Vegetable growers who farm without herbicide pay for hand weeding, and crews are hard to find. They need an autonomous laser weeding robot: a self-propelled machine that straddles a bed on four wheels, finds young weeds among the crop and burns their growing points without touching soil or crop. It works outdoors in dust, showers and summer heat up to 35 °C, on soft and uneven ground, with nobody on board. People may walk up to it or lie in its way. Growers' contractors buy it as a premium machine; days lost in the season cost them more than its price.

It must run in existing wheel tracks and recharge at the yard's existing DC point. Heavy equipment must come out from the side with an ordinary stacker, without taking the roof off.

The maker is a steel fabricator with a machine shop. This volume pays for no press tools or moulds, and welded frames come out a few millimetres from true.

| Need | Target or limit |
|---|---|
| Volume | 20 a year |
| Wheel track | 2,000 mm, fixed |
| Planted bed between the wheels | 1,350 mm wide, crop 350 mm high |
| Weeded width | at least 1,600 mm |
| Weeding | up to 1.8 km/h at 50 weeds per m² |
| Travel | at least 4 km/h |
| Slope on soft soil | 10% |
| Headland for changing beds | 5.5 m deep |
| Weeding time on level ground | at least 3 h a charge |
| Charging point | up to 120 V DC, 100 A; full within 10 h |
| Length, height | 4,600 mm, 3,200 mm |
| Width for transport | 2,550 mm |
| Mass ready to work | 3,800 kg |
| People | stops for anyone near it, standing or lying (200 mm high) |

---

**What the bed and the weeds ask for**

At 1.8 km/h the machine covers 0.5 m/s. Over a strip about 1.76 m wide, 50 weeds per m² means 44 weeds a second. Four laser heads would have 0.09 s for each weed, eight have 0.18 s. With a 150 W beam that is 27 J less the time for mirror moves, against 14 J. I take eight.

Each head steers its beam with two small mirrors. They turn ±7°, so the beam swings ±14°, and from 1,010 mm up it reaches 2 × 1,010 × tan 14° = 504 mm of soil. Eight heads at 180 mm spacing then cover 7 × 180 + 504 = 1,764 mm. One row would be simplest, but a head's carrier plate is 204 mm wide and won't fit a 180 mm pitch. So I hang two banks of four, one behind the other, 360 mm apart within a bank and offset by 180 mm.

The laser, scanner, lens and camera of a head share one 10 mm aluminium plate, so a sagging frame moves camera and beam together. The plates hang from two solid steel bars per bank. At 1.8 km/h the staggered tyre lugs strike at about 10 Hz (0.27 turns a second × 36). Gussets at the bar ends should hold the bank's sway near 23 Hz, an estimate still to be tested. Filtered air blows across each head's lens and camera glass.

**Changing beds in 5.5 m**

With front steering at 45° and the 3,060 mm wheelbase that two banks need, the front corner swings 5.3 m out from a turning centre level with the rear axle. With the rear tyres clear of the bed, that takes 5.6 m of headland, which is too much. I steer all four wheels through ±90°. The machine spins in a circle of about 4.6 m, or moves sideways to the next bed. A jointed drive shaft can't follow such angles, so each wheel gets its own motor.

**One leg, four times**

I size the legs at the mass limit: 3,800 kg, or 9.3 kN a wheel. The tyre carries 1,100 kg.

- Drive: soft soil (0.1) and a 10% slope take 3,800 × 9.81 × 0.2 = 7.5 kN, or 540 N m a wheel at 290 mm radius. A 9 N m motor through 69:1 at 95% gives 590 N m. At 3,000 rpm that is about 4.7 km/h.
- Steering: the kingpin stands over the tyre's middle. Turning the tyre on the spot on firm ground takes about 0.7 × 9.3 kN × 76 mm = 0.5 kN m, where 76 mm is the tyre's width / √8. A 2.39 N m servo through 200:1 at 90% gives 430 N m continuously. The gearbox allows 800 N m for the few seconds of a turn.
- Brake: 16 N m on the motor shaft makes 1,100 N m at the wheel, which is also the gearbox's limit. It pushes 3.8 kN along the soil. The brake's tolerance can take it past that limit, so the hub gearbox must be ordered stronger.

A fork with one arm is lighter and makes wheel changes easy. But the 124 × 20 mm inner arm would take 9.3 kN × 135 mm, which is 152 MPa. A side force of 0.4 times the load, 615 mm below its top, adds about 280 MPa. S355 yields first. A thicker arm would hold, but the hub gearbox turns its case with the wheel, so its carrier must be held from outside anyway. The fork therefore has two arms. The outer one unbolts, with jacking threads to free it from its dowels. A chosen shim takes up the welded fork's error.

Kingpin and wheel spindle share one flange, seal, bearing pair and nut. Both are 42CrMo4. The brake's 3.8 kN acts 679 mm below the kingpin's shoulder: 2.58 kN m, or 122 MPa in a 60 mm solid section and about 280 MPa in the shoulder's radius. Quenched and tempered, the steel yields at 500 MPa or more.

**Frame**

The same push reaches the middle of the cross beam as 3.8 kN × 1.24 m = 4.7 kN m of torsion. A 160 mm box with 6 mm walls carries it at about 17 MPa. A 12 mm diaphragm in each end keeps the box square where the side rail takes the load over. The leg pads are faced and reamed after welding, because a welded frame won't hold four kingpins upright by itself.

The chassis beams and rails, the columns and the forks are S355; the upper frame is S235 tube. At 20 a year nearly everything is sawn, laser-cut, folded, welded or machined. The motor caps, with their odd neck for a socket, are sintered in nylon. Doors and roof are 1.5 mm sheet.

**Power and cooling within the width**

The yard's 120 V suits 102 V batteries, which charge at up to 117 V. Eight lasers draw 136 A from their bus, chillers 48 A, the 24 V converter 20 A, and driving on level soft soil about 26 A. Four 200 Ah batteries give 800 / 230 = 3.5 h and charge in 8 h at 100 A. Side pods would break the width limit, so batteries lie on the deck with the chillers above them. Both stand toward the rear and offset the electronics cabinet in front.

Each laser turns about 1.4 kW into heat. One 3 kW chiller serves two, with air ducted through its own doors. The mullions between the doors unscrew, which leaves 1,040 mm between the posts and about 940 mm between open doors, for units at most 895 mm wide over their feet. Bars 50 mm high keep the batteries' fork pockets above the door sill.

Most leads and the air hoses run side by side in a tray above the aisle between the batteries. Each leg unplugs at three connectors. The wheel motor's lead hangs in a 760 mm loop between clips that are at most 680 mm apart at full lock.

**People around it**

Four safety scanners hang in the wheel tracks and sweep one plane 190 mm above the soil. A trip removes drive torque, drops the spring brakes and cuts the lasers' supply. From 4.7 km/h the brakes can stop 3,800 kg in about 0.2 m once they bite, if the tyres grip; the scanners see 4 m. There are four stop buttons. Restart takes a reset at the machine, a confirmation from outside the scanners' fields and a 5 s warning.

The front guard is closed between its lamps. Six windows of 160 × 56 mm would save 1.3 kg, but let laser light scattered by the soil straight out ahead.

**Assembly**

The frame is welded, the pads machined and the whole painted. Rubber cable seals, fans, clips and scanners go in first, then the cabinet, the two banks from below, covers and the four finished legs. Batteries and chillers follow by the side openings. Mullions, doors, roof and rear wall close the body.

**Check against the brief**

- Track: met, 2,000 mm.
- Bed: met while the wheels sink less than 50 mm, but to be tested with the laser curtain, whose ends must hang clear of the crop. There is about 1,500 mm between the wheel motors' cable plugs, and the tail skirt, the lowest piece over the bed, is at 400 mm.
- Weeded width: met, 1,764 mm.
- Weeding rate: to be tested. The speed is there; whether 27 J, less the mirror moves, kills each weed and the aim spares the crop is not proven.
- Travel: met by calculation, 4.7 km/h.
- Slope: not shown on soft soil. At a rolling resistance of 0.1 there is 9% of continuous torque to spare at the mass limit; above 0.118 there is none. Softer soil is to be tested, and a stronger wheel motor worked out for it.
- Uneven ground: missed. Two diagonal wheels can end up with 1,900 kg each, on tyres that carry 1,100 kg.
- Headland: met, about 4.6 m.
- Weeding time: 3.5 h calculated, to be tested.
- Charging: met by calculation, 8 h at full current.
- Length and height: met, about 4,120 and 2,820 mm.
- Transport width: met, 2,300 mm with the wheels straight. At 90° the tyres reach 2,580 mm.
- Mass: I budgeted 3,000 kg. The pieces add up to about 3,400 kg, still within the limit; to be weighed. The 400 kg left must also carry the changes below, whose mass isn't worked out.
- People: missed where crop or ridges rise above the scanners' 190 mm plane, trip them and hide anyone lying there. A second safety-rated sensor, such as radar, must take over there and be proven to find a still body behind leaves. Elsewhere the plane is only 10 mm below the top of a lying body: a tilt of 0.3° lifts it over someone 2 m away, so that sensor must cover uneven ground too. Level ground is to be tested.
- Heat, rain and dust: to be tested. Two lasers put 2.8 kW into a 3 kW chiller, a thin margin at 35 °C, so the chillers must be ordered to give their 3 kW in that heat.
- Side removal: missed with an ordinary stacker's own forks, since the batteries' pockets are only 110 × 40 mm. It needs slim forks. The batteries must be ordered with pockets for ordinary forks; the extra height has to be worked out. The chillers have no pockets and need none: at 58 kg each they slide off their runners onto the forks. The laser banks come out downward; how a stacker then takes them out under the skirt stays, which end at 480 mm, is still to be planned.
- Volume: met. No made piece needs a mould or press die; the vents take a cluster tool on the turret punch.
- Price: not costed.
- Days lost: not shown. The life of bearings, gearboxes and lasers and the time for each repair must be calculated.

I accept none of these weak spots. The legs have no springs, so uneven ground twists the frame and can load one wheel past its tyre's 1,100 kg. Two diagonal wheels can end up carrying it all, so tyres and rims must be rated for 3,800 / 2 = 1,900 kg plus what a slope adds, and the legs recalculated. Turning such a wheel on the spot takes 0.7 × 18.6 kN × 76 mm = 1.0 kN m, so the steering gearboxes must be stronger too. The tyre has 17 mm a side in its fork, and sticky soil may pack there; the fork needs more room, or scrapers. Over ridges the scanners are set 50 or 100 mm higher, and then can miss someone lying in a furrow, which the second sensor must prevent. Skirts and front guard end 360 to 430 mm above the soil, up to 620 mm at the wheel arches, so stray laser light needs its own assessment. A beam-absorbing curtain must hang outside the heads' field, almost to the soil along the wheel tracks and just above the crop across the bed, and be tried in tall crop; what light still escapes under its ends must be proven harmless. It hides the ground under the banks, so the scanners must move to where they still see past every wheel, and the second sensor must also find anyone inside the curtain.

The model that follows has none of these changes yet. I won't release it without the new wheels, forks that shed soil, stronger gearboxes and wheel motors, sensor, curtain and pockets.

design.py (build123d, millimetres) builds the pieces and their assembly, and ends with product, the parts list, where each made piece names the folder of its shop programs. Part 1 of 6:

FILE: design.py
"""Self-propelled laser weeder: four steered and driven legs, eight scanning laser heads, battery power."""

import math
from collections import defaultdict, namedtuple
from functools import cache

from build123d import *


# ---------------------------------------------------------------- sizes

# Shop standards
LEAD_IN = 0.6  # chamfer on turned edges, bores and spigots
PILOT_PLAY = 0.04  # a spigot is this much under its bore
BALL_TIGHT, CUP_TIGHT = 0.012, 0.05  # interference of bearing seats: ball bearings, taper cups
CONE_PLAY, THREAD_PLAY = 0.02, 0.05  # taper cones slide on g6 seats, over a 6g thread
DRILL_POINT = 0.3  # length of a 118 degree point, in diameters
PITCH = {3: 0.5, 4: 0.7, 5: 0.8, 6: 1, 8: 1.25, 10: 1.5, 12: 1.75, 16: 2}
CLEARANCE = {3: 3.4, 4: 4.5, 5: 5.5, 6: 6.6, 8: 9, 10: 11, 12: 13.5, 16: 17.5}
CAP_HEAD = {3: (5.5, 2.5), 4: (7, 3), 5: (8.5, 4), 6: (10, 5), 8: (13, 6), 10: (16, 8), 12: (18, 10), 16: (24, 14)}  # ISO 4762: head, key
PANEL_HOLE = 7  # for M6 in covers
FITTING_HOLE, GLAND_L, GLAND_TAIL = 20.5, 24, 10  # for M20 tails and glands
LOCK_NUTS = {20: (24, 3, 1.5), 22: (26, 2.5, 1), 25: (30, 3.5, 1.5), 40: (46, 5, 1.5)}  # across flats, thickness, pitch
TAIL, BUTTON_DEEP = 14, 47  # threaded tails of panel fittings
DOWEL_D, DOWEL_L, DOWEL_SLIP = 12, 30, 12.05  # a piece that comes off for service is reamed to slip
RIVET_HOLE, RIVET_HEAD, CLINCH_HOLE = 9, 0.6, 8.7  # M6 rivet nuts in thin tube, M6 clinch nuts in sheet
COMB_T, COMB_LAP, COMB_SLIT = 5, 15, 0.5  # rubber combs that close the cable slots

# Running gear
TRACK, WHEELBASE = 2000, 3060
TYRE_D, TYRE_W, LUG_H, LUGS = 580, 216, 18, 18  # 23 x 8.50-14
RIM_D, RIM_W, RIM_LIP_D = 354, 178, 390  # 7 x 14 rim
WHEEL_PCD, WHEEL_BORE, WHEEL_DISC = 205, 161, 8  # the six-hole circle and bore of ISO 5711
WHEEL_STUD, WHEEL_STUD_PITCH, WHEEL_STUD_L, WHEEL_NUT_T = 18, 1.5, 28, 15  # its M18 x 1.5 studs and centring nuts
WHEEL_HOLE, WHEEL_SEAT, WHEEL_NUT_AT = 21.5, 3, WHEEL_DISC + 0.5  # its holes, with conical seats for the nuts
AXLE_Z = TYRE_D / 2
STEER_RANGE, STEER_RATIO, WHEEL_RATIO = 90, 200, 69

# Fork; distances along the axle count outward from the tyre's middle
CROWN_Z, CROWN_T, CROWN_W, CROWN_BACK = 615, 25, 140, -157
INNER_ARM_AT, INNER_ARM_T, INNER_ARM_W, INNER_ARM_EYE = -145, 20, 124, 190
OUTER_ARM_AT, OUTER_ARM_T, OUTER_ARM_W, OUTER_ARM_EYE = 125, 15, 124, 104
SHIM_T = 2  # chosen from 1 to 3 to fill the gap measured between crown and outer arm
CROWN_END = OUTER_ARM_AT - SHIM_T
ARM_SCREWS, ARM_DOWELS = [(-24, 0), (0, 0), (24, 0)], [(-48, 0), (48, 0)]  # the dowels take 1100 N m at 100 MPa
STOP_R, STOP_ANGLE, STOP_D, STOP_L, STOP_SUNK = 76, 107, 16, 40, 21  # the pins meet at 95 degrees of steering
STOP_PLAY = 0.02  # an h6 pin in an H7 hole, set in retaining compound

# Kingpin and wheel spindle share flange, seal, 30212 bearings and KM12 nut; heights from the flange's back
AXLE_PILOT, AXLE_PILOT_L, AXLE_FLANGE_D, AXLE_FLANGE_T, AXLE_PCD = 60, 6, 132, 18, 108
AXLE_SCREW_SUNK, AXLE_SCREW_BORE = 12.5, 20
SEAL_D, SEAL_W, SEAL_AT = 90, 12, 22
TAPER_BORE, TAPER_OD, TAPER_T, CONE_W, TAPER_AT = 60, 110, 23.75, 22, 39
TAPER_SHOULDERS = 70, 101  # on the shaft, in the housing
ROOT_R = 1.8  # at the shaft's shoulders; a 30212 clears 2
NUT_D, NUT_T, NUT_PITCH = 80, 11, 2
TAB_WASHER_T, TAB_SLOT_W, TAB_SLOT_R = 1.5, 8, 27.5  # MB12 locking washer, DIN 5406
SPINDLE_NUT_AT, KINGPIN_NUT_AT = 103, 149
SPINDLE_BORE = 25

# Wheel hub and its gearbox
HUB_D, HUB_FLANGE_D, HUB_FLANGE_T, HUB_END, HUB_PCD = 128, 200, 14, 110, 180
GEAR_D, GEAR_FLANGE_D, GEAR_FLANGE_T, GEAR_L, GEAR_SCREW_SUNK = 160, 250, 18, 108, 11
CARRIER_D, CARRIER_PILOT, CARRIER_PCD = 94, 40, 70

# Wheel motor; distances count inboard from the inner fork arm
MOTOR_D, MOTOR_L, MOTOR_WALL, MOTOR_PCD, CAP_PCD = 170, 55, 6, 158, 160
STATOR_D, STATOR_BORE, STACK_AT, STACK_L, ROTOR_BORE = 150, 114, 15, 25, 98
STATOR_SEAT = STATOR_D + 0.25  # an epoxy line that takes up the warm housing's growth
BALL_BORE, BALL_OD, BALL_W, BALL_SHOULDER = 20, 47, 14, 41  # 6204
MOTOR_PILOT_L, SHIELD_AT, SHIELD_SPIGOT_AT, SHIELD_END, CAP_END = 11, 43, 48, 61, 100
CAP_D, CAP_WALL, CAP_FLANGE = 140, 3, 6
LIMITER_D, LIMITER_HEAD = 7, 1  # brass sleeves take the screws' load past the nylon
CAP_RING, SHIELD_RING, PILOT_RING = (137, 2.5), (147, 2), (52, 4)  # O-rings: bore, cord; squeezed 20 to 25%
CAP_GROOVE_W, CAP_GROOVE_DEEP = 3.5, 2
SHIELD_GROOVE_D, SHIELD_GROOVE_AT, SHIELD_GROOVE_W = 147.1, 50, 2.7
SHIELD_SCREWS_FROM = 30  # degrees; the shield's own four M5 hold 190 N m by friction
SHAFT_D, SHAFT_TIP, ROTOR_HUB_AT, ROTOR_HUB_BORE, ROTOR_HUB_HOLE = 19, -175, 13, 22, 20
KEY_W, KEY_L, KEY_SUNK, KEY_ROOM = 6, 20, 3.5, 2.8  # DIN 6885 A
BRAKE_D, BRAKE_L, BRAKE_PCD = 118, 22, 106
RELEASE_SCREWS, BREATHER_D = [(-42, 0), (42, 0)], 12  # for towing, a key frees the brake through the holes of the cap's two breathers
ENCODER_BORE, ENCODER_L, ENCODER_SCREWS = 12, 12, [(-23, 0), (23, 0)]
LEAD_HOLE, LEAD_R = 7, 63  # each sleeved phase core and the Hall lead pass the end shield by a hole of their own
NECK_W, NECK_H, MOTOR_SOCKET_TAIL = 56, 37, 25
MOTOR_SOCKET_AT, MOTOR_SOCKET_R = CAP_END - NECK_H / 2, 96
MOTOR_SOCKET, MOTOR_PLUG_AT, MOTOR_PLUG_GRIP, MOTOR_PLUG_D, MOTOR_PLUG_L = 40, 18, 14, 46, 95  # M40 hybrid plug

# Steering column; heights from the kingpin flange's back
COLUMN_D, COLUMN_WALL, COLUMN_TUBE_AT, COLUMN_TOP = 177.8, 5, 235, 180
COLLAR_BORE = 166  # the housing's thin collar keeps the tube's seam 55 from the nearest seat
STEER_SEAT_D, STEER_SEAT_AT, STEER_RING_BORE, KINGPIN_END = 116, 163, 55, 174  # encoder and gearbox pilot
STEER_GEAR_D, STEER_GEAR_L, STEER_GEAR_FLANGE, STEER_GEAR_PCD = 130, 185, 15, 144
STEER_GEAR_FLANGE_D = 158  # passes the raw tube with 5 a side
STEER_SHAFT_D, STEER_SHAFT_L, STEER_KEY_W, STEER_KEY_ROOM = 35, 68, 10, 3.3  # DIN 6885
RUN_OUT_D, RUN_OUT_L = 44, 8  # for the slotting tool and the grinding wheel, at the floor of the kingpin's socket
SERVO_W, SERVO_L, SERVO_PCD, SERVO_PILOT, SERVO_FLANGE = 80, 135, 90, 70, 10  # IEC 80 mm servo flange
SERVO_SOCKET, SERVO_PLUG_D, SERVO_PLUG_L, SERVO_PLUG_GRIP = 23, 28, 70, 10  # M23 hybrid plug; it stands up into the beam
SERVO_PLUG_AT = SERVO_L + 6
ENCODER_WAY_D, ENCODER_WAY_DEEP, ENCODER_WAY_R = 25, 16, 68
LEG_FLANGE, LEG_FLANGE_T, LEG_PCD, PAD_T, PAD_BORE = 250, 16, 220, 20, 120
LEG_DOWELS, PAD_LEAD_IN = [(-100, -100), (100, 100)], 1  # pressed into the flange, a slip fit in the pad
LEG_JACKS = [(-x, y) for x, y in LEG_DOWELS]  # two M10 screws push the leg off its pad
PAD_HOLD_DOWNS = [(x, y) for x in (-72, 72) for y in (-110, 110)]  # for the facing fixture

# Chassis
BEAM, BEAM_WALL, BEAM_L, BEAM_Z = 160, 6, 2250, 1160
RAIL, RAIL_WALL, CHASSIS_W = 80, 6, 2210
FRONT_TUBE, REAR_TUBE = 40, 100
DIAPHRAGM_T, DIAPHRAGM_PLAY, HAND_HOLE = 12, 1.5, 100  # in each beam end, in line with the rails; a hand reaches the servo's plug
TOW_EYE_W, TOW_EYE_L, TOW_EYE_T, TOW_EYE_HOLE, TOW_EYE_X = 100, 60, 15, 40, 560  # low on the rear beam, where its wall is stiff
BEAM_CABLE_HOLE, WING_CABLE_HOLE, ENCODER_HOLE, ENCODER_HOLE_X = 40, 10, 22, 44
ENCODER_SOCKET_AT, ENCODER_SOCKET_H, ENCODER_SOCKET_ROOM = (10, 48), 12, 36  # an M12 socket looks down from the beam's top wall
ENCODER_SOCKET, ENCODER_PLUG_AT, ENCODER_PLUG_GRIP, ENCODER_PLUG_D, ENCODER_PLUG_L = 12, 12, 8, 15, 45  # the plug passes the hole below
CLIP_UP, CLIP_SCREW, CLIP_T = 10.5, 20, 1.6  # P-clips of the wheel motors' leads
CLIP_LUG_L, CLIP_LUG_T, CLIP_LEAN, BEAM_CLIP_UP, RAIL_CLIPS = 40, 12, 40, 25, (-1200, -600, 0, 600, 1200)
LOOP_R, LOOP_TOP, LOOP_LOW = 105, 930, 780  # corners of the service loop between fork and beam
DECK_T, DECK_W = 2, 2072
CHASSIS_TOP = BEAM_Z + BEAM
SILL_Z = BEAM_Z + RAIL
DECK_Z = CHASSIS_TOP + DECK_T
DECK_END = (WHEELBASE + BEAM) / 2
RAIL_X = (CHASSIS_W - RAIL) / 2
BODY_FRONT, BODY_REAR = -DECK_END - FRONT_TUBE, DECK_END + REAR_TUBE
BODY_MID, BODY_L = (BODY_FRONT + BODY_REAR) / 2, BODY_REAR - BODY_FRONT

# Upper frame. A side frame's coordinates: x along the body, y up the leaning wall, z outward
LEAN, WALL_X, WALL_Z = 3.5, 1100, CHASSIS_TOP + 3.3
TUBE_W, TUBE_H, TUBE_WALL = 60, 40, 3
BAY, POST_L = 1100, 1215
POSTS, BAYS = [BAY * k for k in (-1.5, -0.5, 0.5, 1.5)], [-BAY, 0, BAY]
WALL_H = POST_L + 2 * TUBE_H
SIDE = Plane((WALL_X, BODY_MID, WALL_Z), x_dir=(0, 1, 0), z_dir=(math.cos(math.radians(LEAN)), 0, math.sin(math.radians(LEAN))))
EAVE = SIDE.from_local_coords((0, WALL_H, 0))
BOW_END = SIDE.from_local_coords((0, WALL_H - TUBE_H / 2, -TUBE_W))
RIDGE_Z = BOW_END.Z + 1.5 * TUBE_H
SHELF_END = SIDE.from_local_coords((0, 410, -TUBE_W))
RUNNER, RUNNER_W = 40, 20  # solid bar, so that it can be tapped
RUNNER_TOP = SHELF_END.Z + TUBE_H / 2 + RUNNER
BATTERY_BAR_W, BATTERY_BAR_H = 20, 50  # on edge, so that the packs' fork pockets lie above sill and door ledge
TRAY_W, TRAY_H, TRAY_T, TRAY_RUNG, TRAY_Z = 660, 40, 2, 40, RUNNER_TOP - RUNNER  # cable tray

# Roof, end walls and their fittings
SKIN_T, RIDGE_W, ROOF_DRIP, SEAM = 1.5, 1380, 33, 2
RIDGE_SCREW_X, RIDGE_SCREW_Y, EAVE_SCREWS = 485, 15, (-400, 0, 400)
SWEEP, WING_T = 8, 2
WHIP_X, WHIP_Z, WHIP_L, WHIP_OUT, SONAR_Z = 940, 2510, 305, 40, 1345
WHIP_LEAD_Z = WHIP_Z - 50
CORNER_RAIL_X, CORNER_RAIL_Z, CORNER_RAIL_L, CORNER_RAIL_W = 900, 1312, 250, 40
GNSS_AT, MAST_L, MAST_WASHER_T = [(580, -1550), (-510, 1610)], 70, 3
SURVEY_THREAD, SURVEY_PITCH = 25.4 * 5 / 8, 25.4 / 11  # 5/8-11 UNC
PUCK_AT = (630, -250)
LIGHT_BAR_L, LIGHT_BAR_UP, LIGHT_CABLE_IN = 930, 36, 150
LIGHT_SOCKETS_X, LIGHT_LEADS_X = (-10, 10), (-3, 4)  # lamp and warning flasher: on the bar, in the roof's gland
REAR_SCREWS_X, REAR_SCREWS_UP = (-750, -250, 250, 750), (-400, 0, 400)
STOP_BUTTONS, KEY_SWITCH_AT, RESET_AT, CHARGE_AT = [(-900, 1650), (900, 1650)], (150, 1650), (-150, 1650), (0, 1480)  # on the rear wall
BUTTON_HOLE, CHARGE_HOLE = 22.3, 40.5

# Doors
DOOR_T, DOOR_DEEP, DOOR_GAP, DOOR_PLAY, WASHER_D, WASHER_T = 1.5, 25, 4, 2, 16, 1.6
DOOR_W, DOOR_H = (BAY - TUBE_W - 3 * DOOR_GAP) / 2, POST_L - 2 * DOOR_GAP
PIVOT_IN, PIVOT_DEEP, PIVOT_D, PIVOT_L, PIVOT_HOLE = 20, 13, 8, 10, 8.3  # shoulder screws, ISO 7379
BOSS_D, BOSS_L = 12, 14
FRICTION_D, FRICTION_L, FRICTION_HEX, FRICTION_ARM, FRICTION_ARM_T = 18, 40, 7, 35, 3  # the lower pivot holds its door at any angle
FRICTION_SOCKET = FRICTION_HEX + 0.1  # a 7 mm hexagon socket to ISO 4762
STUD_D, STUD_L = 5, 12
LATCH_X, LATCH_UP, LATCH_PEG, LATCH_PEG_HOLE = 56, 488, 76, 8.3
MULLION_W, MULLION_T, MULLION_WALL, MULLION_AT, DOOR_SEAL_T, SEAL_SQUEEZE = 50, 20, 2, -29, 6, 2
LEDGE_T, LEDGE_W, LEDGE_NOTCH, DOOR_SEAL_W = 10, 28, (50, 14), 12  # rebates behind the doors, notched for their heels
MULLION_LUG_H, MULLION_LUG_T, MULLION_HOLE, MULLION_LUG_SCREWS = 25, 8, 8, [(-14, 0), (14, 0)]  # side mullions unscrew
VENT, VENT_T, VENT_WINDOW, VENTS_UP = 280, 1, 244, (706, 1078)
VENT_HOLE, VENT_PITCH, VENT_HOLES, FILTER_T = 9, 13, 18, 8  # 3.9 m/s for a chiller's air
DUCT_D, DUCT_WALL, DUCT_SPIGOT, DUCT_SQUEEZE = 250, 2, 20, 3.5  # from each chiller grille into the filter mat of its own vent

# Filter fans blow outside air up into the front bay and the cabinet; it leaves by the rear wall. They lift out by the doors
FAN_W, FAN_FILTER, FAN_HOLE, FAN_D, FAN_H, FAN_SOCKET_Z = 270, 24, 224, 200, 100, 70
FAN_SCREWS = [(x, y) for x in (-124, 124) for y in (-124, 124)]
DECK_FANS, CABINET_FAN = [(-880, -620), (880, -620)], (-330, -1960)
REAR_VENTS = [(0, CHASSIS_TOP + up) for up in VENTS_UP]

# Four safety scanners hang in the wheel tracks and sweep one plane 190 above the soil, below the hems: round the machine and under it.
# They see a lying body (200, ISO 3691-4), and each looks into the wheels' shadows of the others. Over ridges they are set 50 or 100 higher
SCANNER_W, SCANNER_H, SCANNER_SCREWS, SCANNER_SOCKET_Y = 100, 80, [(-35, 0), (35, 0)], 30
SCANNER_Z, SCANNER_SHELF_W, SCANNER_SHELF_T = 250, 40, 6
SCANNER_STEPS = [590 - 50 * k for k in range(4)]  # heights of the shelf's holes; the stay has the upper two
SCANNER_LEADS_AT = [(side * 985, y) for side in (-1, 1) for y in (-440, 500)]
FRONT_STOP_LEAD_X, SOUNDER_AT = 106, (420, -2060)

# Cabinet
CABINET_W, CABINET_FRONT, CABINET_Z, CABINET_TOP, CABINET_T, CABINET_BEVEL = 1380, -2230, 720, 2590, 2, 60
CABINET_OPENING, CABINET_DOOR_TOP, CABINET_LATCH_Z = 1136, 2284, 1343
CABINET_SILL_TOP = CABINET_Z + CABINET_T + TUBE_H
CABINET_DOOR_W, CABINET_DOOR_H = (CABINET_OPENING - 3 * DOOR_GAP) / 2, CABINET_DOOR_TOP - CABINET_SILL_TOP - 2 * DOOR_GAP
BULKHEAD_T, AIR_OUTLET, AIR_OUTLET_Z = 2, (500, 100), 2400  # the cabinet's air leaves into the body
CABINET_BACK = BODY_FRONT - TUBE_W - BULKHEAD_T
CABINET_POST_X = (CABINET_W - TUBE_H) / 2
CABINET_SCREWS = [(side * (CABINET_POST_X - TUBE_H), z) for side in (-1, 1) for z in (775, 1115, 1655, 2195, 2535)]
HEADER_SUNK, JAMB_DEEP = 4, 64
NUT_BAR_W, NUT_BAR_T = 25, 8
FACE_Z, FACE_H, FACE_T = 1400, 878, 3
HANDLE_X, HANDLE_Z, HANDLE_SPAN = 145, 915, 184
CAMERA_Z = 2368
PANEL_W, PANEL_H, PANEL_T, PANEL_DEEP, PANEL_BRIM, PANEL_Z = 960, 1400, 2, 40, 35, 1540
PANEL_SCREWS = [(x * (PANEL_W / 2 + 22), y) for x in (-1, 1) for y in (-620, 0, 620)]
PANEL_BARS_Y = (-380, 190, 490)  # three rack bars behind the panel carry its units and keep the inertial unit steady
CABLE_WINDOW = (620, 90)  # through panel and bulkhead

# Covers, skirts and guards
COVER_X, COVER_Z, COVER_T, COVER_SCREWS_Z = CABINET_W / 2 + RIVET_HEAD, 716, 3, (-170, 170)
COVER_LINE = [(COVER_X, -1655), (COVER_X, -1815), (955, -1795), (1108, -1690), (1108, -1660)]
APRON_W, APRON_L, APRON_DEEP, APRON_T, APRON_SLANT = 400, 525, 34, 3, 5
SKIRT_X, SKIRT_HEM, SKIRT_L, SKIRT_HEM_L, SKIRT_ARCH, SKIRT_T, SKIRT_LIP = 1088, 360, 2740, 2260, 620, 2, 20
STAYS, STAY_W, STAY_T, STAY_L, STAY_SCREWS = (-1170, -390, 390, 1170), 30, 12, 680, (-40, -650)
GUARD_W, GUARD_Z, GUARD_TOP, GUARD_T, GUARD_SCREWS_Z = 1470, 430, 940, 3, (750, 900)
GUARD_PITCH, GUARD_LAMP_Z, GUARD_LEAD_Z = 232, 486, 626
GUARD_X = [GUARD_PITCH * (k - 2.5) for k in range(6)]
GUARD_LEAD_AT = (42, BODY_FRONT - TUBE_W / 2)
TAIL_SKIRT_W, TAIL_SKIRT_Z, TAIL_STAYS = 1350, 400, (-390, 390)
LAMP_L, LAMP_W, LAMP_H, LAMP_SCREWS, LAMP_HOLE = 150, 46, 30, [(-55, 0), (55, 0)], 21

# Laser module, about the middle of its second mirror; the beam comes along -y and leaves downward
MIRROR_Z, MIRROR_GAP, MIRROR_W, SCAN = 1010, 30, 23.5, 7  # a field of 504 mm on the soil
BLOCK, BLOCK_LOW, BLOCK_TOP = 112, -30, 45
ROOM_X, ROOM_L, ROOM_W, ROOM_TOP, ROOM_R = -12, 72, 48, 18, 9
GALVO_D, GALVO_HEAD, GALVO_GRIP, BEAM_BORE = 25, 30, (32, 40), 24
BLOCK_SCREWS, LENS_PCD = [(x, y) for x in (-44, 44) for y in (-44, 44)], 102
LENS_RING_T, LENS_THREAD, LENS_L = 15, 85, 40  # M85 x 1 scan lens thread
GLASS_Z = BLOCK_LOW - LENS_RING_T - LENS_L  # where scan lens and camera lens end
LASER_AT, LASER_L, LASER_W = 120, 600, 130
LASER_SCREWS = [(x - MIRROR_GAP, y) for x in (-45, 45) for y in (170, 620)]
CRADLE_W, CRADLE_T, CRADLE_FROM, CRADLE_TO = 204, 10, -230, 740
CARRIERS_Y = (-110, 690)
CRADLE_SCREWS = [(x - MIRROR_GAP, y) for x in (-88, 88) for y in CARRIERS_Y]
WEED_CAMERA_Y, WEED_CAMERA_SCREWS = -185, [(-15, 0), (15, 0)]
GALVO_DRIVER_AT = (-MIRROR_GAP, 260)

# Purge nozzles: air fills the room round a lens's nose, crosses its glass from notches in the lip, and leaves down the hood
Optic = namedtuple("Optic", "barrel nose glass jets y")
SCAN_OPTIC = Optic(120, 108, 100, 12, 0)  # in the field's corners the beam's edge is 44 off the axis at the glass, 51 at the hood's end
CAMERA_OPTIC = Optic(42, 34, 28, 3, WEED_CAMERA_Y)
OPTICS = {"Lens": SCAN_OPTIC, "Camera": CAMERA_OPTIC}
NOSE_L, BARREL_PLAY, NOZZLE_WALL, NOZZLE_TOP, NOZZLE_LIP, HOOD_L = 18, 0.1, 6, 30, 3, 20
JET_W, JET_DEEP = 8, 0.5  # 0.7 L/s leave a scan lens's jets at 14 m/s, 0.4 L/s a camera's at 33
PORT_D, PORT_PITCH, PORT_THREAD, PORT_L = 9.73, 0.907, 8, 19  # R1/8 push-in fitting, ISO 7-1
NOZZLE_ROOM, COLLAR_W, COLLAR_GRIP = 3, 14, 1.5  # a side: the tray's hole, and the foam collar that closes it
MANIFOLD_AT, MANIFOLD_W, MANIFOLD_L, MANIFOLD_H, MANIFOLD_SCREWS = (-MIRROR_GAP, CARRIERS_Y[0]), 40, 90, 30, [(-30, 0), (30, 0)]
MANIFOLD_OUTLETS = [(x, y) for x in (-10, 10) for y in (30, 10, -10, -30)]

# Two staggered banks of four modules
MODULE_PITCH = 360
MODULES_X = [MODULE_PITCH * (k - 1.5) for k in range(4)]
BANKS = [(-MODULE_PITCH / 4, -950), (MODULE_PITCH / 4, 370)]
BANK_W, BANK_L, BANK_LOW, HANGER_T, HANGER_FLANGE = 1400, 1200, -95, 3, 45
BANK_MID, BANK_TOP = sum(CARRIERS_Y) / 2, SILL_Z - MIRROR_Z - SKIN_T
HANGER_X, BANK_WALL = BANK_W / 2 + 28, BANK_L / 2 + DOOR_SEAL_T - SEAL_SQUEEZE
HANGER_SCREWS, TRAY_SCREWS = (-16, 16), (-500, 0, 500)
GUSSET_W, GUSSET_H, GUSSET_T, GUSSET_TIP = 60, 125, 6, 10  # on both ends of each carrier bar, against sideways sway
BANK_SLOT, BANK_SLOT_Y = (440, 90), 815
BANK_LAMPS = [(x + dx, WEED_CAMERA_Y) for x in MODULES_X for dx in (-90, 90)]
BEARERS_Y = [y + dy for _, y in BANKS for dy in CARRIERS_Y]

# Boards
BOARD_L, BOARD_W, BOARD_T, STANDOFF_L, STANDOFF_D = 130, 80, 1.6, 10, 4.2
BOARD_SCREWS = [(x * (BOARD_L / 2 - 5), y * (BOARD_W / 2 - 5)) for x in (-1, 1) for y in (-1, 1)]
STROBE_PLUGS_X, TERMINAL_Y = (-36, -18, 0, 18), -33
INTERLOCK_PLUGS_X = (-51, -34.5, -18, -3.5, 13, 25.5, 43.5)
STROBE_AT, INTERLOCK_AT = (0, 300), (400, 270)

# Bought units in housings: width, height, depth, screw, foot spacing, sockets a row, rows, socket pitch, socket diameter
Unit = namedtuple("Unit", "w h d screw feet sockets rows pitch plug")
BATTERY = Unit(800, 720, 270, 8, 440, 3, 1, 80, 36)
CHILLER = Unit(820, 560, 740, 8, 440, 5, 1, 60, 26)
DISTRIBUTION = Unit(540, 220, 240, 6, 160, 10, 3, 52, 28)
DRIVE = Unit(260, 200, 90, 6, 150, 7, 1, 35, 24)
LASER_SUPPLY = Unit(130, 300, 70, 6, 0, 2, 1, 50, 22)
GALVO_DRIVER = Unit(110, 100, 56, 4, 0, 4, 2, 24, 12)
COMPUTER = Unit(440, 260, 220, 6, 200, 8, 1, 35, 16)
SCAN_CONTROLLER = Unit(220, 260, 200, 6, 0, 5, 1, 40, 16)
SWITCH = Unit(240, 130, 50, 6, 0, 11, 1, 20, 14)
RECEIVER = Unit(130, 130, 50, 6, 0, 4, 1, 25, 14)
SAFETY_RELAY = Unit(180, 130, 80, 6, 0, 7, 3, 24, 14)
CONVERTER = Unit(300, 200, 100, 6, 150, 9, 2, 30, 15)
BLOWER = Unit(260, 260, 200, 6, 200, 3, 1, 70, 30)
FOOT_OUT, FOOT_T, SOCKET_L = 25, 4, 16
BATTERY_X, CHILLER_X, DISTRIBUTION_AT = 570, 640, (915, BODY_MID - BAY)  # the distribution unit stands just behind the right front doors
RACK_X, RACK_W, RACK_H, RACK_DEEP, RACK_T = 600, 940, 1100, 150, 2
RACK_DRIVES, RACK_SUPPLIES = [(-210, 380), (210, 380)], [(x, 880) for x in (-330, -110, 110, 330)]
RACK_Y, RACK_SLOT_W, RACK_SLOTS_H, RACK_SLOTS_UP = BODY_MID - BAY, 780, (220, 80), (150, 620)
RACK_BAR_L, RACK_BARS_UP = RACK_W - 10, (380, 700, 1080)  # three bars stiffen a rack's web; two more tie its flanges to shelf bars and roof bows
MOTOR_CABLE_SLOT, MOTOR_CABLE_X, MOTOR_CABLE_Y = (50, 80), RACK_X + DRIVE.d / 2, -1415
PANEL_UNITS = {  # on the cabinet's panel: unit, x, y, turn
    "Computer": (COMPUTER, -190, 540, 0), "Scan controller": (SCAN_CONTROLLER, 280, 540, 0),
    "Ethernet switch": (SWITCH, -300, 270, 0), "Satellite receiver": (RECEIVER, -38, 270, 0), "Safety relay": (SAFETY_RELAY, 195, 270, 0),
    "Converter": (CONVERTER, -220, -380, 180), "Purge blower": (BLOWER, 230, -410, 180),
}

# ---------------------------------------------------------------- features

UP = (Align.CENTER, Align.CENTER, Align.MIN)
DOWN = (Align.CENTER, Align.CENTER, Align.MAX)
CENTRE = [(0, 0)]


def tan(degrees):
    return math.tan(math.radians(degrees))


def polar(r, degrees):
    return r * math.cos(math.radians(degrees)), r * math.sin(math.radians(degrees))


def bolt_circle(pcd, count, start=0):
    return [polar(pcd / 2, start + 360 * k / count) for k in range(count)]


def both_sides(points):
    """A right half outline, and its mirror image."""
    return [*points, *[(-x, y) for x, y in reversed(points)]]


def shifted(spots, *origins):
    return [(x + u, y + v) for u, v in origins for x, y in spots]


def top(z):
    """A face that looks up."""
    return Plane.XY.offset(z)


def under(z):
    """A face that looks down; its y runs the other way."""
    return Plane((0, 0, z), x_dir=(1, 0, 0), z_dir=(0, 0, -1))


def boss(face, spots, d, height):
    with Locations(face), Locations(*spots):
        Cylinder(d / 2, height, align=UP)


def pad(face, spots, w, h, height, radius=0, mode=Mode.ADD):
    """Rectangles on a face, raised by height, or sunk if it is negative."""
    with BuildSketch(face) as outline:
        with Locations(*spots):
            RectangleRounded(w, h, radius) if radius else Rectangle(w, h)
    extrude(outline.sketch, height, dir=face.z_dir, mode=mode)


def window(face, spots, w, h, depth, radius=0):
    pad(face, spots, w, h, -depth, radius, Mode.SUBTRACT)


def drill(face, spots, d, depth, point=False):
    with Locations(face), Locations(*spots):
        Cylinder(d / 2, depth, align=DOWN, mode=Mode.SUBTRACT)
        if point:
            with Locations((0, 0, -depth)):
                Cone(0, d / 2, DRILL_POINT * d, align=DOWN, mode=Mode.SUBTRACT)


def tap(face, spots, d, depth):
    """Blind threads, drilled three pitches deeper."""
    drill(face, spots, d, depth)
    drill(face, spots, round(d - PITCH[d], 1), depth + 3 * PITCH[d], point=True)


def plate(face, corners, t):
    with BuildSketch(face) as outline:
        Polygon(*corners, align=None)
    extrude(outline.sketch, t, dir=face.z_dir)


def box_tube(section, w, h, wall, length):
    """Cold-formed hollow section, EN 10219, about its middle."""
    with BuildSketch(section) as profile:
        RectangleRounded(w, h, 2 * wall)
        RectangleRounded(w - 2 * wall, h - 2 * wall, wall, mode=Mode.SUBTRACT)
    extrude(profile.sketch, length / 2, both=True)


def folded(section, line, t, length, start=None):
    """Sheet folded along a line of corners, with the metal on the line's left and an inside radius of t."""
    points = [Vector(*p) for p in line]
    ways = [(b - a).normalized() for a, b in zip(points, points[1:])]
    lefts = [Vector(-w.Y, w.X) for w in (ways[0], *ways, ways[-1])]
    others = [p + (a + b) * (t / (1 + a.dot(b))) for p, a, b in zip(points, lefts, lefts[1:])]
    with BuildSketch(section) as profile:
        Polygon(*[(p.X, p.Y) for p in points + others[::-1]], align=None)
        for k in range(1, len(points) - 1):
            inside, outside = (others[k], points[k]) if ways[k - 1].cross(ways[k]).Z > 0 else (points[k], others[k])
            for corner, radius in ((inside, t), (outside, 2 * t)):
                fillet(profile.vertices().sort_by_distance(corner)[0], radius)
    extrude(Pos(section.z_dir * (-length / 2 if start is None else start)) * profile.sketch, length, dir=section.z_dir)


# A turned piece along z: where it starts, then (diameter, end) for each step outside and inside, and the outside steps that start with a radius.
Round = namedtuple("Round", "start outside inside roots", defaults=[()])


def contour(start, steps, side):
    """(radius, z) along a row of steps, outside (side 1) or inside (-1), with a lead-in on each standing edge."""
    radii = [d / 2 for d, _ in steps]
    points = [(radii[0] - side * LEAD_IN, start), (radii[0], start + LEAD_IN)]
    for a, b, (_, z) in zip(radii, radii[1:], steps):
        c = min(LEAD_IN, abs(b - a))
        points += [(a, z), (b - side * c, z), (b, z + c)] if side * (b - a) > 0 else [(a, z - c), (a - side * c, z), (b, z)]
    end = steps[-1][1]
    points += [(radii[-1], end - LEAD_IN), (radii[-1] - side * LEAD_IN, end)]
    return [p for p, q in zip(points, [None, *points]) if q is None or math.dist(p, q) > 1e-6]


def root_corners(shape):
    return [(shape.outside[k][0] / 2, shape.outside[k - 1][1]) for k in shape.roots]


def revolved(points, mode=Mode.ADD, rounded=()):
    with BuildSketch(Plane.XZ) as half:
        Polygon(*points, align=None)
        for corner in rounded:
            fillet(half.vertices().sort_by_distance(Vector(*corner))[0], ROOT_R)
    revolve(half.sketch, Axis.Z, mode=mode)


def turned(shape):
    bore = contour(shape.start, shape.inside, -1) if shape.inside else [(0, shape.start), (0, shape.outside[-1][1])]
    revolved(contour(shape.start, shape.outside, 1) + bore[::-1], rounded=root_corners(shape))


def sleeve(bore, d, low, high, mode=Mode.ADD):
    revolved([(bore / 2, low), (d / 2, low), (d / 2, high), (bore / 2, high)], mode)


def keyway(bore, low, high, w=KEY_W, room=KEY_ROOM):
    """A hub's keyway, toward +x."""
    window(top(high), [((bore / 2 + room) / 2, 0)], bore / 2 + room, w, high - low)


def hexagon(face, across, height, mode=Mode.ADD):
    with BuildSketch(face) as outline:
        RegularPolygon(across / 2, 6, major_radius=False)
    extrude(outline.sketch, height, dir=face.z_dir, mode=mode)


def feet(unit):
    """Where a bought unit's screws stand."""
    return [(side * (unit.w / 2 + FOOT_OUT), y) for side in (-1, 1) for y in sorted({-unit.feet / 2, unit.feet / 2})]


def sockets(unit):
    """(x, z) of a bought unit's sockets, on its -y side."""
    return [((k - (unit.sockets - 1) / 2) * unit.pitch, min(unit.d / 2, 150) + (row - (unit.rows - 1) / 2) * unit.pitch)
            for row in range(unit.rows) for k in range(unit.sockets)]


# ---------------------------------------------------------------- legs: made pieces

def axle_steps(nut_at):
    """Pilot, flange, seal track, shoulder, bearing seat, relief and the M60 x 2 thread."""
    return [(AXLE_PILOT - PILOT_PLAY, 0), (AXLE_FLANGE_D, AXLE_FLANGE_T), (SEAL_D, TAPER_AT - 3), (TAPER_SHOULDERS[0], TAPER_AT),
            (TAPER_BORE - CONE_PLAY, nut_at - 5), (TAPER_BORE - 3, nut_at - 1), (TAPER_BORE - THREAD_PLAY, nut_at + NUT_T + 3)]


def tab_slot_ends(nut_at):
    """From the relief out past the thread's end."""
    return nut_at - 0.5, nut_at + NUT_T + TAB_SLOT_W


def tab_slot(nut_at):
    """For the locking washer's inner tab, toward -x."""
    low, high = tab_slot_ends(nut_at)
    with BuildSketch(Plane.YZ.offset(-TAB_SLOT_R)) as slot:
        with Locations((0, (low + high) / 2)):
            SlotCenterToCenter(high - low, TAB_SLOT_W, rotation=90)
    extrude(slot.sketch, TAB_SLOT_W, dir=(-1, 0, 0), mode=Mode.SUBTRACT)


def cup_seats(nut_at):
    """The first cup's seat with its seal, and the shoulder between the cups."""
    return [(TAPER_OD - CUP_TIGHT, TAPER_AT + TAPER_T), (TAPER_SHOULDERS[1], nut_at - TAPER_T)]


def cone_spacer(nut_at):
    """Faced to suit its pair of bearings, it sets their play, so that the nut is tightened hard and clamps both cones."""
    return Round(TAPER_AT + CONE_W, [(TAPER_SHOULDERS[0], nut_at - CONE_W)], [(TAPER_BORE + 0.2, nut_at - CONE_W)])


KINGPIN_SPACER, SPINDLE_SPACER = cone_spacer(KINGPIN_NUT_AT), cone_spacer(SPINDLE_NUT_AT)
KINGPIN_SOCKET_AT = KINGPIN_END - STEER_SHAFT_L
AXLE_ROOTS = (3, 4)  # shoulder and bearing seat
KINGPIN = Round(-AXLE_PILOT_L, [*axle_steps(KINGPIN_NUT_AT), (STEER_RING_BORE - PILOT_PLAY, KINGPIN_END)], [], AXLE_ROOTS)
SPINDLE = Round(-AXLE_PILOT_L, axle_steps(SPINDLE_NUT_AT), [(SPINDLE_BORE, SPINDLE_NUT_AT + NUT_T + 3)], AXLE_ROOTS)
HUB = Round(SEAL_AT, [(HUB_D, HUB_END - HUB_FLANGE_T), (HUB_FLANGE_D, HUB_END)], [*cup_seats(SPINDLE_NUT_AT), (TAPER_OD - CUP_TIGHT, HUB_END)])
STEERING_HOUSING = Round(SEAL_AT, [(COLUMN_D, COLUMN_TUBE_AT)],
                         [*cup_seats(KINGPIN_NUT_AT), (TAPER_OD - CUP_TIGHT, STEER_SEAT_AT), (STEER_SEAT_D, COLUMN_TOP), (COLLAR_BORE, COLUMN_TUBE_AT)])
MOTOR_HOUSING = Round(-MOTOR_PILOT_L, [(AXLE_PILOT - PILOT_PLAY, 0), (MOTOR_D, MOTOR_L)],
                      [(BALL_SHOULDER, MOTOR_WALL - BALL_W), (BALL_OD, MOTOR_WALL), (STATOR_D - 8, STACK_AT), (STATOR_SEAT, MOTOR_L)])
END_SHIELD = Round(SHIELD_AT, [(AXLE_PILOT, SHIELD_SPIGOT_AT), (STATOR_SEAT - PILOT_PLAY, SHIELD_GROOVE_AT), (SHIELD_GROOVE_D, SHIELD_GROOVE_AT + SHIELD_GROOVE_W),
                               (STATOR_SEAT - PILOT_PLAY, MOTOR_L), (MOTOR_D, SHIELD_END)],
                   [(BALL_OD, SHIELD_AT + BALL_W + 0.2), (BALL_SHOULDER, SHIELD_END)])
ROTOR_HUB = Round(ROTOR_HUB_AT, [(ROTOR_BORE + 6, STACK_AT), (ROTOR_BORE - PILOT_PLAY, STACK_AT + STACK_L), (26, SHIELD_AT)],
                  [(ROTOR_HUB_BORE, SHIELD_AT)])
ENCODER_AT = SHIELD_END + BRAKE_L
ROTOR_SHAFT = Round(SHAFT_TIP, [(SHAFT_D - PILOT_PLAY, MOTOR_WALL - BALL_W - 2), (BALL_BORE + BALL_TIGHT, MOTOR_WALL), (26, ROTOR_HUB_AT),
                                (ROTOR_HUB_BORE - PILOT_PLAY, SHIELD_AT - 0.2), (BALL_BORE + BALL_TIGHT, SHIELD_AT + BALL_W),
                                (SHAFT_D - PILOT_PLAY, ENCODER_AT + 1), (ENCODER_BORE - PILOT_PLAY, ENCODER_AT + ENCODER_L)], [])
SHAFT_KEYS = [(SHAFT_TIP + 14, SHAFT_D), (STACK_AT + STACK_L / 2, ROTOR_HUB_BORE), (SHIELD_END + KEY_L / 2, SHAFT_D)]  # sun, rotor hub, brake
AXLE_SCREWS, MOTOR_SCREWS, CAP_SCREWS = bolt_circle(AXLE_PCD, 6, 30), bolt_circle(MOTOR_PCD, 4, 45), bolt_circle(CAP_PCD, 4, 45)
HUB_SCREWS, WHEEL_STUDS, CARRIER_SCREWS = bolt_circle(HUB_PCD, 6), bolt_circle(WHEEL_PCD, 6, 30), bolt_circle(CARRIER_PCD, 6)
CARRIER_DOWELS, JACKING_HOLES = bolt_circle(CARRIER_PCD, 3, 90), bolt_circle(CARRIER_PCD, 3, 30)
SHIELD_SCREWS, LEAD_HOLES = bolt_circle(CAP_PCD, 4, SHIELD_SCREWS_FROM), [polar(LEAD_R, angle) for angle in (99, 90, 81, 72)]
BRAKE_SCREWS, LEG_SCREWS = bolt_circle(BRAKE_PCD, 3, 30), bolt_circle(LEG_PCD, 8, 22.5)
STEER_GEAR_SCREWS, SERVO_SCREWS = bolt_circle(STEER_GEAR_PCD, 6, 30), bolt_circle(SERVO_PCD, 4, 45)
CROWN_STOP, HOUSING_STOPS = [(STOP_R, 0)], [polar(STOP_R, STOP_ANGLE), polar(STOP_R, -STOP_ANGLE)]
LUG_CLIP = Plane((*polar(CLIP_LUG_L / 2, 90 - CLIP_LEAN), CLIP_LUG_T / 2 - CLIP_SCREW), x_dir=(0, 0, 1), z_dir=(*polar(1, 180 - CLIP_LEAN), 0))
KINGPIN_Z = CROWN_Z + CROWN_T
LEG_FLANGE_Z = BEAM_Z - PAD_T - LEG_FLANGE_T
COLUMN_TUBE_L = LEG_FLANGE_Z - KINGPIN_Z - COLUMN_TUBE_AT
ARM_RISE = CROWN_Z - AXLE_Z


def make_kingpin():
    """Solid below its socket, so that it closes the column. A brake stop bends the shoulder by 122 MPa, about 280 in the radius."""
    with BuildPart() as pin:
        turned(KINGPIN)
        mouth = contour(KINGPIN_SOCKET_AT, [(STEER_SHAFT_D, KINGPIN_END)], -1)[2:]
        revolved([(0, KINGPIN_SOCKET_AT), (STEER_SHAFT_D / 2, KINGPIN_SOCKET_AT), *mouth, (0, KINGPIN_END)], Mode.SUBTRACT)
        drill(top(KINGPIN_SOCKET_AT), CENTRE, RUN_OUT_D, RUN_OUT_L)
        drill(top(AXLE_FLANGE_T), AXLE_SCREWS, 12, AXLE_FLANGE_T)
        keyway(STEER_SHAFT_D, KINGPIN_SOCKET_AT, KINGPIN_END, STEER_KEY_W, STEER_KEY_ROOM)
        tab_slot(KINGPIN_NUT_AT)
    return pin.part


def make_spindle():
    with BuildPart() as spindle:
        turned(SPINDLE)
        drill(top(AXLE_FLANGE_T), AXLE_SCREWS, 12, AXLE_FLANGE_T)
        tab_slot(SPINDLE_NUT_AT)
    return spindle.part


def make_kingpin_spacer():
    with BuildPart() as spacer:
        turned(KINGPIN_SPACER)
    return spacer.part


def make_spindle_spacer():
    with BuildPart() as spacer:
        turned(SPINDLE_SPACER)
    return spacer.part


def make_wheel_hub():
    with BuildPart() as hub:
        turned(HUB)
        drill(top(HUB_END), HUB_SCREWS, 10, HUB_FLANGE_T)
    return hub.part


def make_steering_housing():
    with BuildPart() as housing:
        turned(STEERING_HOUSING)
        tap(top(COLUMN_TOP), STEER_GEAR_SCREWS, 8, 18)
        drill(under(SEAL_AT), HOUSING_STOPS, STOP_D, STOP_SUNK + 1, point=True)
        drill(top(COLUMN_TOP), [(ENCODER_WAY_R, 0)], ENCODER_WAY_D, ENCODER_WAY_DEEP, point=True)  # way for the encoder's cable
    return housing.part


def make_column_tube():
    with BuildPart() as tube:
        sleeve(COLUMN_D - 2 * COLUMN_WALL, COLUMN_D, 0, COLUMN_TUBE_L)
    return tube.part


def leg_flange(t, screw_hole):
    with BuildPart() as flange:
        pad(Plane.XY, CENTRE, LEG_FLANGE, LEG_FLANGE, t, 20)
        drill(top(t), CENTRE, COLUMN_D - 2 * COLUMN_WALL, t)
        drill(top(t), LEG_SCREWS, screw_hole, t)
        drill(top(t), LEG_DOWELS, DOWEL_D, t)
    return flange.part


def make_leg_flange():
    blank = leg_flange(LEG_FLANGE_T, CLEARANCE[16])
    with BuildPart() as flange:
        add(blank)
        drill(top(LEG_FLANGE_T), LEG_JACKS, 10, LEG_FLANGE_T)
    return flange.part


def crown_plate(end):
    with BuildPart() as crown:
        pad(Plane.XY, [((CROWN_BACK + end) / 2, 0)], end - CROWN_BACK, CROWN_W, CROWN_T)
        piloted_bore(AXLE_PILOT, CROWN_T)
    return crown.part


def make_fork_crown():
    blank = crown_plate(CROWN_END)
    with BuildPart() as crown:
        add(blank)
        drill(top(CROWN_T), AXLE_SCREWS, CLEARANCE[12], CROWN_T)
        drill(under(0), AXLE_SCREWS, AXLE_SCREW_BORE, AXLE_SCREW_SUNK)
        drill(top(CROWN_T), CROWN_STOP, STOP_D, CROWN_T)
        end = Plane((CROWN_END, 0, CROWN_T / 2), x_dir=(0, 1, 0), z_dir=(1, 0, 0))
        tap(end, ARM_SCREWS, 10, 18)
        drill(end, ARM_DOWELS, DOWEL_D, DOWEL_L - OUTER_ARM_T - SHIM_T + 1, point=True)
    return crown.part


def make_fork_shim():
    with BuildPart() as shim:
        pad(Plane.XY, CENTRE, OUTER_ARM_W, CROWN_T, SHIM_T, 2)
        drill(top(SHIM_T), ARM_SCREWS + ARM_DOWELS, DOWEL_D + 0.5, SHIM_T)
    return shim.part


def make_clip_lug():
    x, y = polar(CLIP_LUG_L, 90 - CLIP_LEAN)
    with BuildPart() as lug:
        plate(Plane.XY, [(0, 0), (CLIP_LUG_L, 0), (CLIP_LUG_L, y), (x, y)], CLIP_LUG_T)
        tap(LUG_CLIP, [(CLIP_SCREW, 0)], 6, 12)
    return lug.part


def piloted_bore(d, t):
    """A bore through a plate, with a lead-in at each end."""
    revolved([(0, 0), *contour(0, [(d, t)], -1), (0, t)], Mode.SUBTRACT)


def inner_arm_plate(stock):
    """Its thickness sets the pilot ring's squeeze, so the motor's side has stock to face off."""
    with BuildPart() as arm:
        with BuildSketch(top(-stock)):
            Circle(INNER_ARM_EYE / 2)
            Rectangle(INNER_ARM_W, ARM_RISE, align=(Align.CENTER, Align.MIN))
            fillet(vertices().filter_by_position(Axis.Y, 1, ARM_RISE - 1), 60)
        extrude(amount=INNER_ARM_T + stock)
        drill(under(-stock), AXLE_SCREWS, CLEARANCE[12], INNER_ARM_T + stock)
        drill(under(-stock), MOTOR_SCREWS, CLEARANCE[6], INNER_ARM_T + stock)
    return arm.part


def make_inner_fork_arm():
    blank = inner_arm_plate(0)
    with BuildPart() as arm:
        add(blank)
        piloted_bore(AXLE_PILOT, INNER_ARM_T)
        drill(under(0), AXLE_SCREWS, AXLE_SCREW_BORE, AXLE_SCREW_SUNK)
    return arm.part


def make_outer_fork_arm():
    with BuildPart() as arm:
        with BuildSketch():
            with BuildLine():
                tip = polar(OUTER_ARM_EYE / 2, -5)
                Polyline(*both_sides([tip, (OUTER_ARM_W / 2, 112), (OUTER_ARM_W / 2, ARM_RISE + CROWN_T + 8)]))
                ThreePointArc((-tip[0], tip[1]), (0, -OUTER_ARM_EYE / 2), tip)
            make_face()
            fillet(vertices().group_by(Axis.Y)[-1], 10)
        extrude(amount=OUTER_ARM_T)
        piloted_bore(CARRIER_PILOT, OUTER_ARM_T)
        face, crown = top(OUTER_ARM_T), (0, ARM_RISE + CROWN_T / 2)
        drill(face, CARRIER_SCREWS + shifted(ARM_SCREWS, crown), CLEARANCE[10], OUTER_ARM_T)
        drill(face, CARRIER_DOWELS + shifted(ARM_DOWELS, crown), DOWEL_SLIP, OUTER_ARM_T)
        drill(face, JACKING_HOLES, 8, OUTER_ARM_T)  # three M8 screws push the arm off for a wheel change
    return arm.part


def make_motor_housing():
    with BuildPart() as housing:
        turned(MOTOR_HOUSING)
        tap(under(0), MOTOR_SCREWS, 6, 12)
        tap(top(MOTOR_L), CAP_SCREWS + SHIELD_SCREWS, 5, 14)
    return housing.part

def make_end_shield():
    with BuildPart() as shield:
        turned(END_SHIELD)
        face, through = top(SHIELD_END), SHIELD_END - SHIELD_AT
        drill(face, CAP_SCREWS + SHIELD_SCREWS, CLEARANCE[5], through)
        drill(face, BRAKE_SCREWS, 6, through)
        drill(face, LEAD_HOLES, LEAD_HOLE, through)
    return shield.part


def make_rotor_shaft():
    with BuildPart() as shaft:
        turned(ROTOR_SHAFT)
        for z, d in SHAFT_KEYS:
            with BuildSketch(Plane.YZ.offset(d / 2 - KEY_SUNK)):
                with Locations((0, z)):
                    SlotOverall(KEY_L, KEY_W, rotation=90)
            extrude(amount=KEY_W, mode=Mode.SUBTRACT)
    return shaft.part


def make_rotor_hub():
    with BuildPart() as hub:
        turned(ROTOR_HUB)
        keyway(ROTOR_HUB_BORE, ROTOR_HUB_AT, SHIELD_AT)
        drill(top(SHIELD_AT), bolt_circle(62, 6, 30), ROTOR_HUB_HOLE, SHIELD_AT)  # less inertia
    return hub.part


def make_motor_cap():
    mouth, neck = Plane((0, MOTOR_SOCKET_R, MOTOR_SOCKET_AT), x_dir=(1, 0, 0), z_dir=(0, 1, 0)), 40
    flange = top(SHIELD_END + CAP_FLANGE)
    with BuildPart() as cap:
        boss(top(SHIELD_END), CENTRE, CAP_D, CAP_END - SHIELD_END)
        fillet(cap.edges().sort_by(Axis.Z)[-1], 5)
        boss(top(SHIELD_END), CENTRE, MOTOR_D + 2, CAP_FLANGE)
        pad(mouth, CENTRE, NECK_W, NECK_H, -neck, 2 * CAP_WALL)  # neck for the socket; it holds the nut by its flats
        drill(top(CAP_END - CAP_WALL), CENTRE, CAP_D - 2 * CAP_WALL, CAP_END)
        window(mouth.offset(-CAP_WALL), CENTRE, NECK_W - 2 * CAP_WALL, NECK_H - 2 * CAP_WALL, neck, CAP_WALL)
        drill(mouth, CENTRE, MOTOR_SOCKET_TAIL + 0.5, CAP_WALL)
        drill(top(CAP_END), RELEASE_SCREWS, BREATHER_D, CAP_WALL)
        drill(flange, CAP_SCREWS, LIMITER_D + 0.2, CAP_FLANGE)
        with BuildSketch(flange):  # clear of the end shield's own screws
            with PolarLocations(CAP_PCD / 2 + 5, 4, start_angle=SHIELD_SCREWS_FROM):
                SlotCenterToCenter(10, 10)
        extrude(amount=-CAP_FLANGE, mode=Mode.SUBTRACT)
        sleeve(CAP_RING[0], CAP_RING[0] + 2 * CAP_GROOVE_W, SHIELD_END, SHIELD_END + CAP_GROOVE_DEEP, Mode.SUBTRACT)
    return cap.part


# ---------------------------------------------------------------- chassis and upper frame

LEGS_X = [(-TRACK / 2, 0), (TRACK / 2, 0)]
ENCODER_SOCKETS = [(side * (TRACK / 2 + ENCODER_SOCKET_AT[0]), side * ENCODER_SOCKET_AT[1]) for side in (-1, 1)]
DISTRIBUTION_SCREWS = shifted([(y, x) for x, y in feet(DISTRIBUTION)], DISTRIBUTION_AT)
FRONT_LEADS_AT = [GUARD_LEAD_AT, *both_sides([(FRONT_STOP_LEAD_X, GUARD_LEAD_AT[1])])]


def cross_beam(end):
    with BuildPart() as beam:
        box_tube(Plane.YZ, BEAM, BEAM, BEAM_WALL, BEAM_L)
        drill(top(BEAM / 2), LEGS_X, BEAM_CABLE_HOLE, BEAM)
        drill(under(-BEAM / 2), both_sides([(TRACK / 2 + ENCODER_HOLE_X, 0)]), ENCODER_HOLE, BEAM_WALL)
        drill(top(BEAM / 2), ENCODER_SOCKETS, 20, BEAM_WALL)  # M20 x 1.5
        inner_face = Plane((0, -end * BEAM / 2, BEAM_CLIP_UP - BEAM / 2), x_dir=(1, 0, 0), z_dir=(0, -end, 0))
        drill(inner_face, both_sides([(MOTOR_CABLE_X - CLIP_SCREW, 0)]), 6, BEAM_WALL)
    return beam.part


def make_front_beam():
    return cross_beam(-1)


def make_rear_beam():
    return cross_beam(1)


def make_beam_diaphragm():
    """Welded all round, it keeps the beam square under the leg's 4.7 kN m."""
    side = BEAM - 2 * BEAM_WALL - DIAPHRAGM_PLAY
    with BuildPart() as web:
        pad(top(-DIAPHRAGM_T / 2), CENTRE, side, side, DIAPHRAGM_T, BEAM_WALL + 1)
        drill(top(DIAPHRAGM_T / 2), CENTRE, HAND_HOLE, DIAPHRAGM_T)
    return web.part


def make_tow_eye():
    with BuildPart() as eye:
        with BuildSketch():
            Circle(TOW_EYE_W / 2)
            Rectangle(TOW_EYE_W, TOW_EYE_L, align=(Align.CENTER, Align.MAX))
            Circle(TOW_EYE_HOLE / 2, mode=Mode.SUBTRACT)
        extrude(amount=TOW_EYE_T)
    return eye.part


def make_side_rail():
    with BuildPart() as rail:
        box_tube(Plane.ZX, RAIL, RAIL, RAIL_WALL, WHEELBASE - BEAM)
        drill(Plane.YZ.offset(RAIL / 2), [(y, -CLIP_SCREW / 2) for y in RAIL_CLIPS], 6, RAIL_WALL)
    return rail.part


def make_upper_rail():
    with BuildPart() as rail:
        box_tube(Plane.ZX, RAIL, RAIL, TUBE_WALL, WHEELBASE - BEAM)
    return rail.part


def make_bearer():
    with BuildPart() as bearer:
        box_tube(Plane.YZ, RAIL, RAIL, RAIL_WALL, CHASSIS_W - 2 * RAIL)
        drill(under(-RAIL / 2), [(BANKS[0][0] + side * HANGER_X, y) for side in (-1, 1) for y in HANGER_SCREWS], 6, RAIL_WALL)
    return bearer.part


def make_front_tube():
    with BuildPart() as tube:
        box_tube(Plane.YZ, FRONT_TUBE, RAIL, TUBE_WALL, CHASSIS_W)
    return tube.part


def make_rear_tube():
    with BuildPart() as tube:
        box_tube(Plane.YZ, REAR_TUBE, RAIL, TUBE_WALL, CHASSIS_W - 2 * APRON_T)
        drill(Plane.ZX.offset(REAR_TUBE / 2), [(0, x) for x in REAR_SCREWS_X], RIVET_HOLE, TUBE_WALL)
    return tube.part


def make_tube_cap():
    with BuildPart() as cap:
        pad(Plane.XY, CENTRE, REAR_TUBE, RAIL, APRON_T, 2 * TUBE_WALL)
    return cap.part


def leg_pad(stock):
    """stock: what is faced off the underside once the chassis is welded."""
    with BuildPart() as seat:
        pad(top(-stock), CENTRE, LEG_FLANGE, LEG_FLANGE, PAD_T + stock, 20)
        drill(top(PAD_T), CENTRE, PAD_BORE, PAD_T + stock)
        drill(top(PAD_T), LEG_SCREWS, 16, PAD_T + stock)
        drill(top(PAD_T), PAD_HOLD_DOWNS, CLEARANCE[6], PAD_T + stock)
    return seat.part


def make_leg_pad():
    blank, dowels = leg_pad(0), flipped(LEG_DOWELS)
    with BuildPart() as seat:
        add(blank)
        drill(under(0), dowels, DOWEL_SLIP, DOWEL_L - LEG_FLANGE_T + 1, point=True)
        with Locations(under(0)), Locations(*dowels):
            Cone(DOWEL_SLIP / 2, DOWEL_SLIP / 2 + PAD_LEAD_IN, PAD_LEAD_IN, align=DOWN, mode=Mode.SUBTRACT)
    return seat.part


def fan_seats(spots, t):
    window(top(t), spots, FAN_HOLE, FAN_HOLE, t, 4)
    drill(top(t), shifted(FAN_SCREWS, *spots), CLINCH_HOLE, t)


def deck(front, rear):
    with BuildPart() as sheet:
        pad(Plane.XY, [(0, (front + rear) / 2)], DECK_W, rear - front - SEAM, DECK_T)
        window(top(DECK_T), [(0, y + BANK_SLOT_Y) for _, y in BANKS], *BANK_SLOT, DECK_T, 20)
        for spots, d in ((LEGS_X, BEAM_CABLE_HOLE + 5), (ENCODER_SOCKETS, ENCODER_SOCKET_ROOM)):
            drill(top(DECK_T), shifted(spots, (0, -WHEELBASE / 2), (0, WHEELBASE / 2)), d, DECK_T)
        window(top(DECK_T), both_sides([(MOTOR_CABLE_X, MOTOR_CABLE_Y)]), *MOTOR_CABLE_SLOT, DECK_T, 20)
        drill(top(DECK_T), DISTRIBUTION_SCREWS, CLINCH_HOLE, DECK_T)
        drill(top(DECK_T), SCANNER_LEADS_AT, WING_CABLE_HOLE, DECK_T)
        fan_seats(DECK_FANS, DECK_T)
        if front == -DECK_END:  # on to the wings and the bulkhead, round the cabinet's posts
            wing = [(x, BODY_FRONT - (WALL_X - x) * tan(SWEEP) + 0.5) for x in (DECK_W / 2, CABINET_W / 2 + 0.5)]
            post = CABINET_W / 2 - TUBE_H - 0.5
            plate(Plane.XY, both_sides([(DECK_W / 2, front + SEAM), *wing, (wing[1][0], BODY_FRONT + 0.5), (post, BODY_FRONT + 0.5),
                                        (post, BODY_FRONT - TUBE_W + 0.5)])[::-1], DECK_T)
            drill(top(DECK_T), FRONT_LEADS_AT, WING_CABLE_HOLE, DECK_T)
    return sheet.part


def make_front_deck():
    return deck(-DECK_END, BEARERS_Y[1])


def make_middle_deck():
    return deck(BEARERS_Y[1], BEARERS_Y[2])


def make_rear_deck():
    return deck(BEARERS_Y[2], DECK_END)


def stations(unit):
    """Screws of two units in neighbouring bays, along one bar."""
    return [(0, bay * BAY / 2 + side * (unit.w / 2 + FOOT_OUT)) for bay in (-1, 1) for side in (-1, 1)]


def make_battery_bar():
    with BuildPart() as bar:
        Box(BATTERY_BAR_W, BAY + BATTERY.w + 3.6 * FOOT_OUT, BATTERY_BAR_H)
        tap(top(BATTERY_BAR_H / 2), stations(BATTERY), BATTERY.screw, 18)
    return bar.part


def make_chiller_runner():
    with BuildPart() as runner:
        Box(RUNNER_W, 2 * BAY + TUBE_W - 10, RUNNER)
        tap(top(RUNNER / 2), stations(CHILLER), CHILLER.screw, 12)
    return runner.part
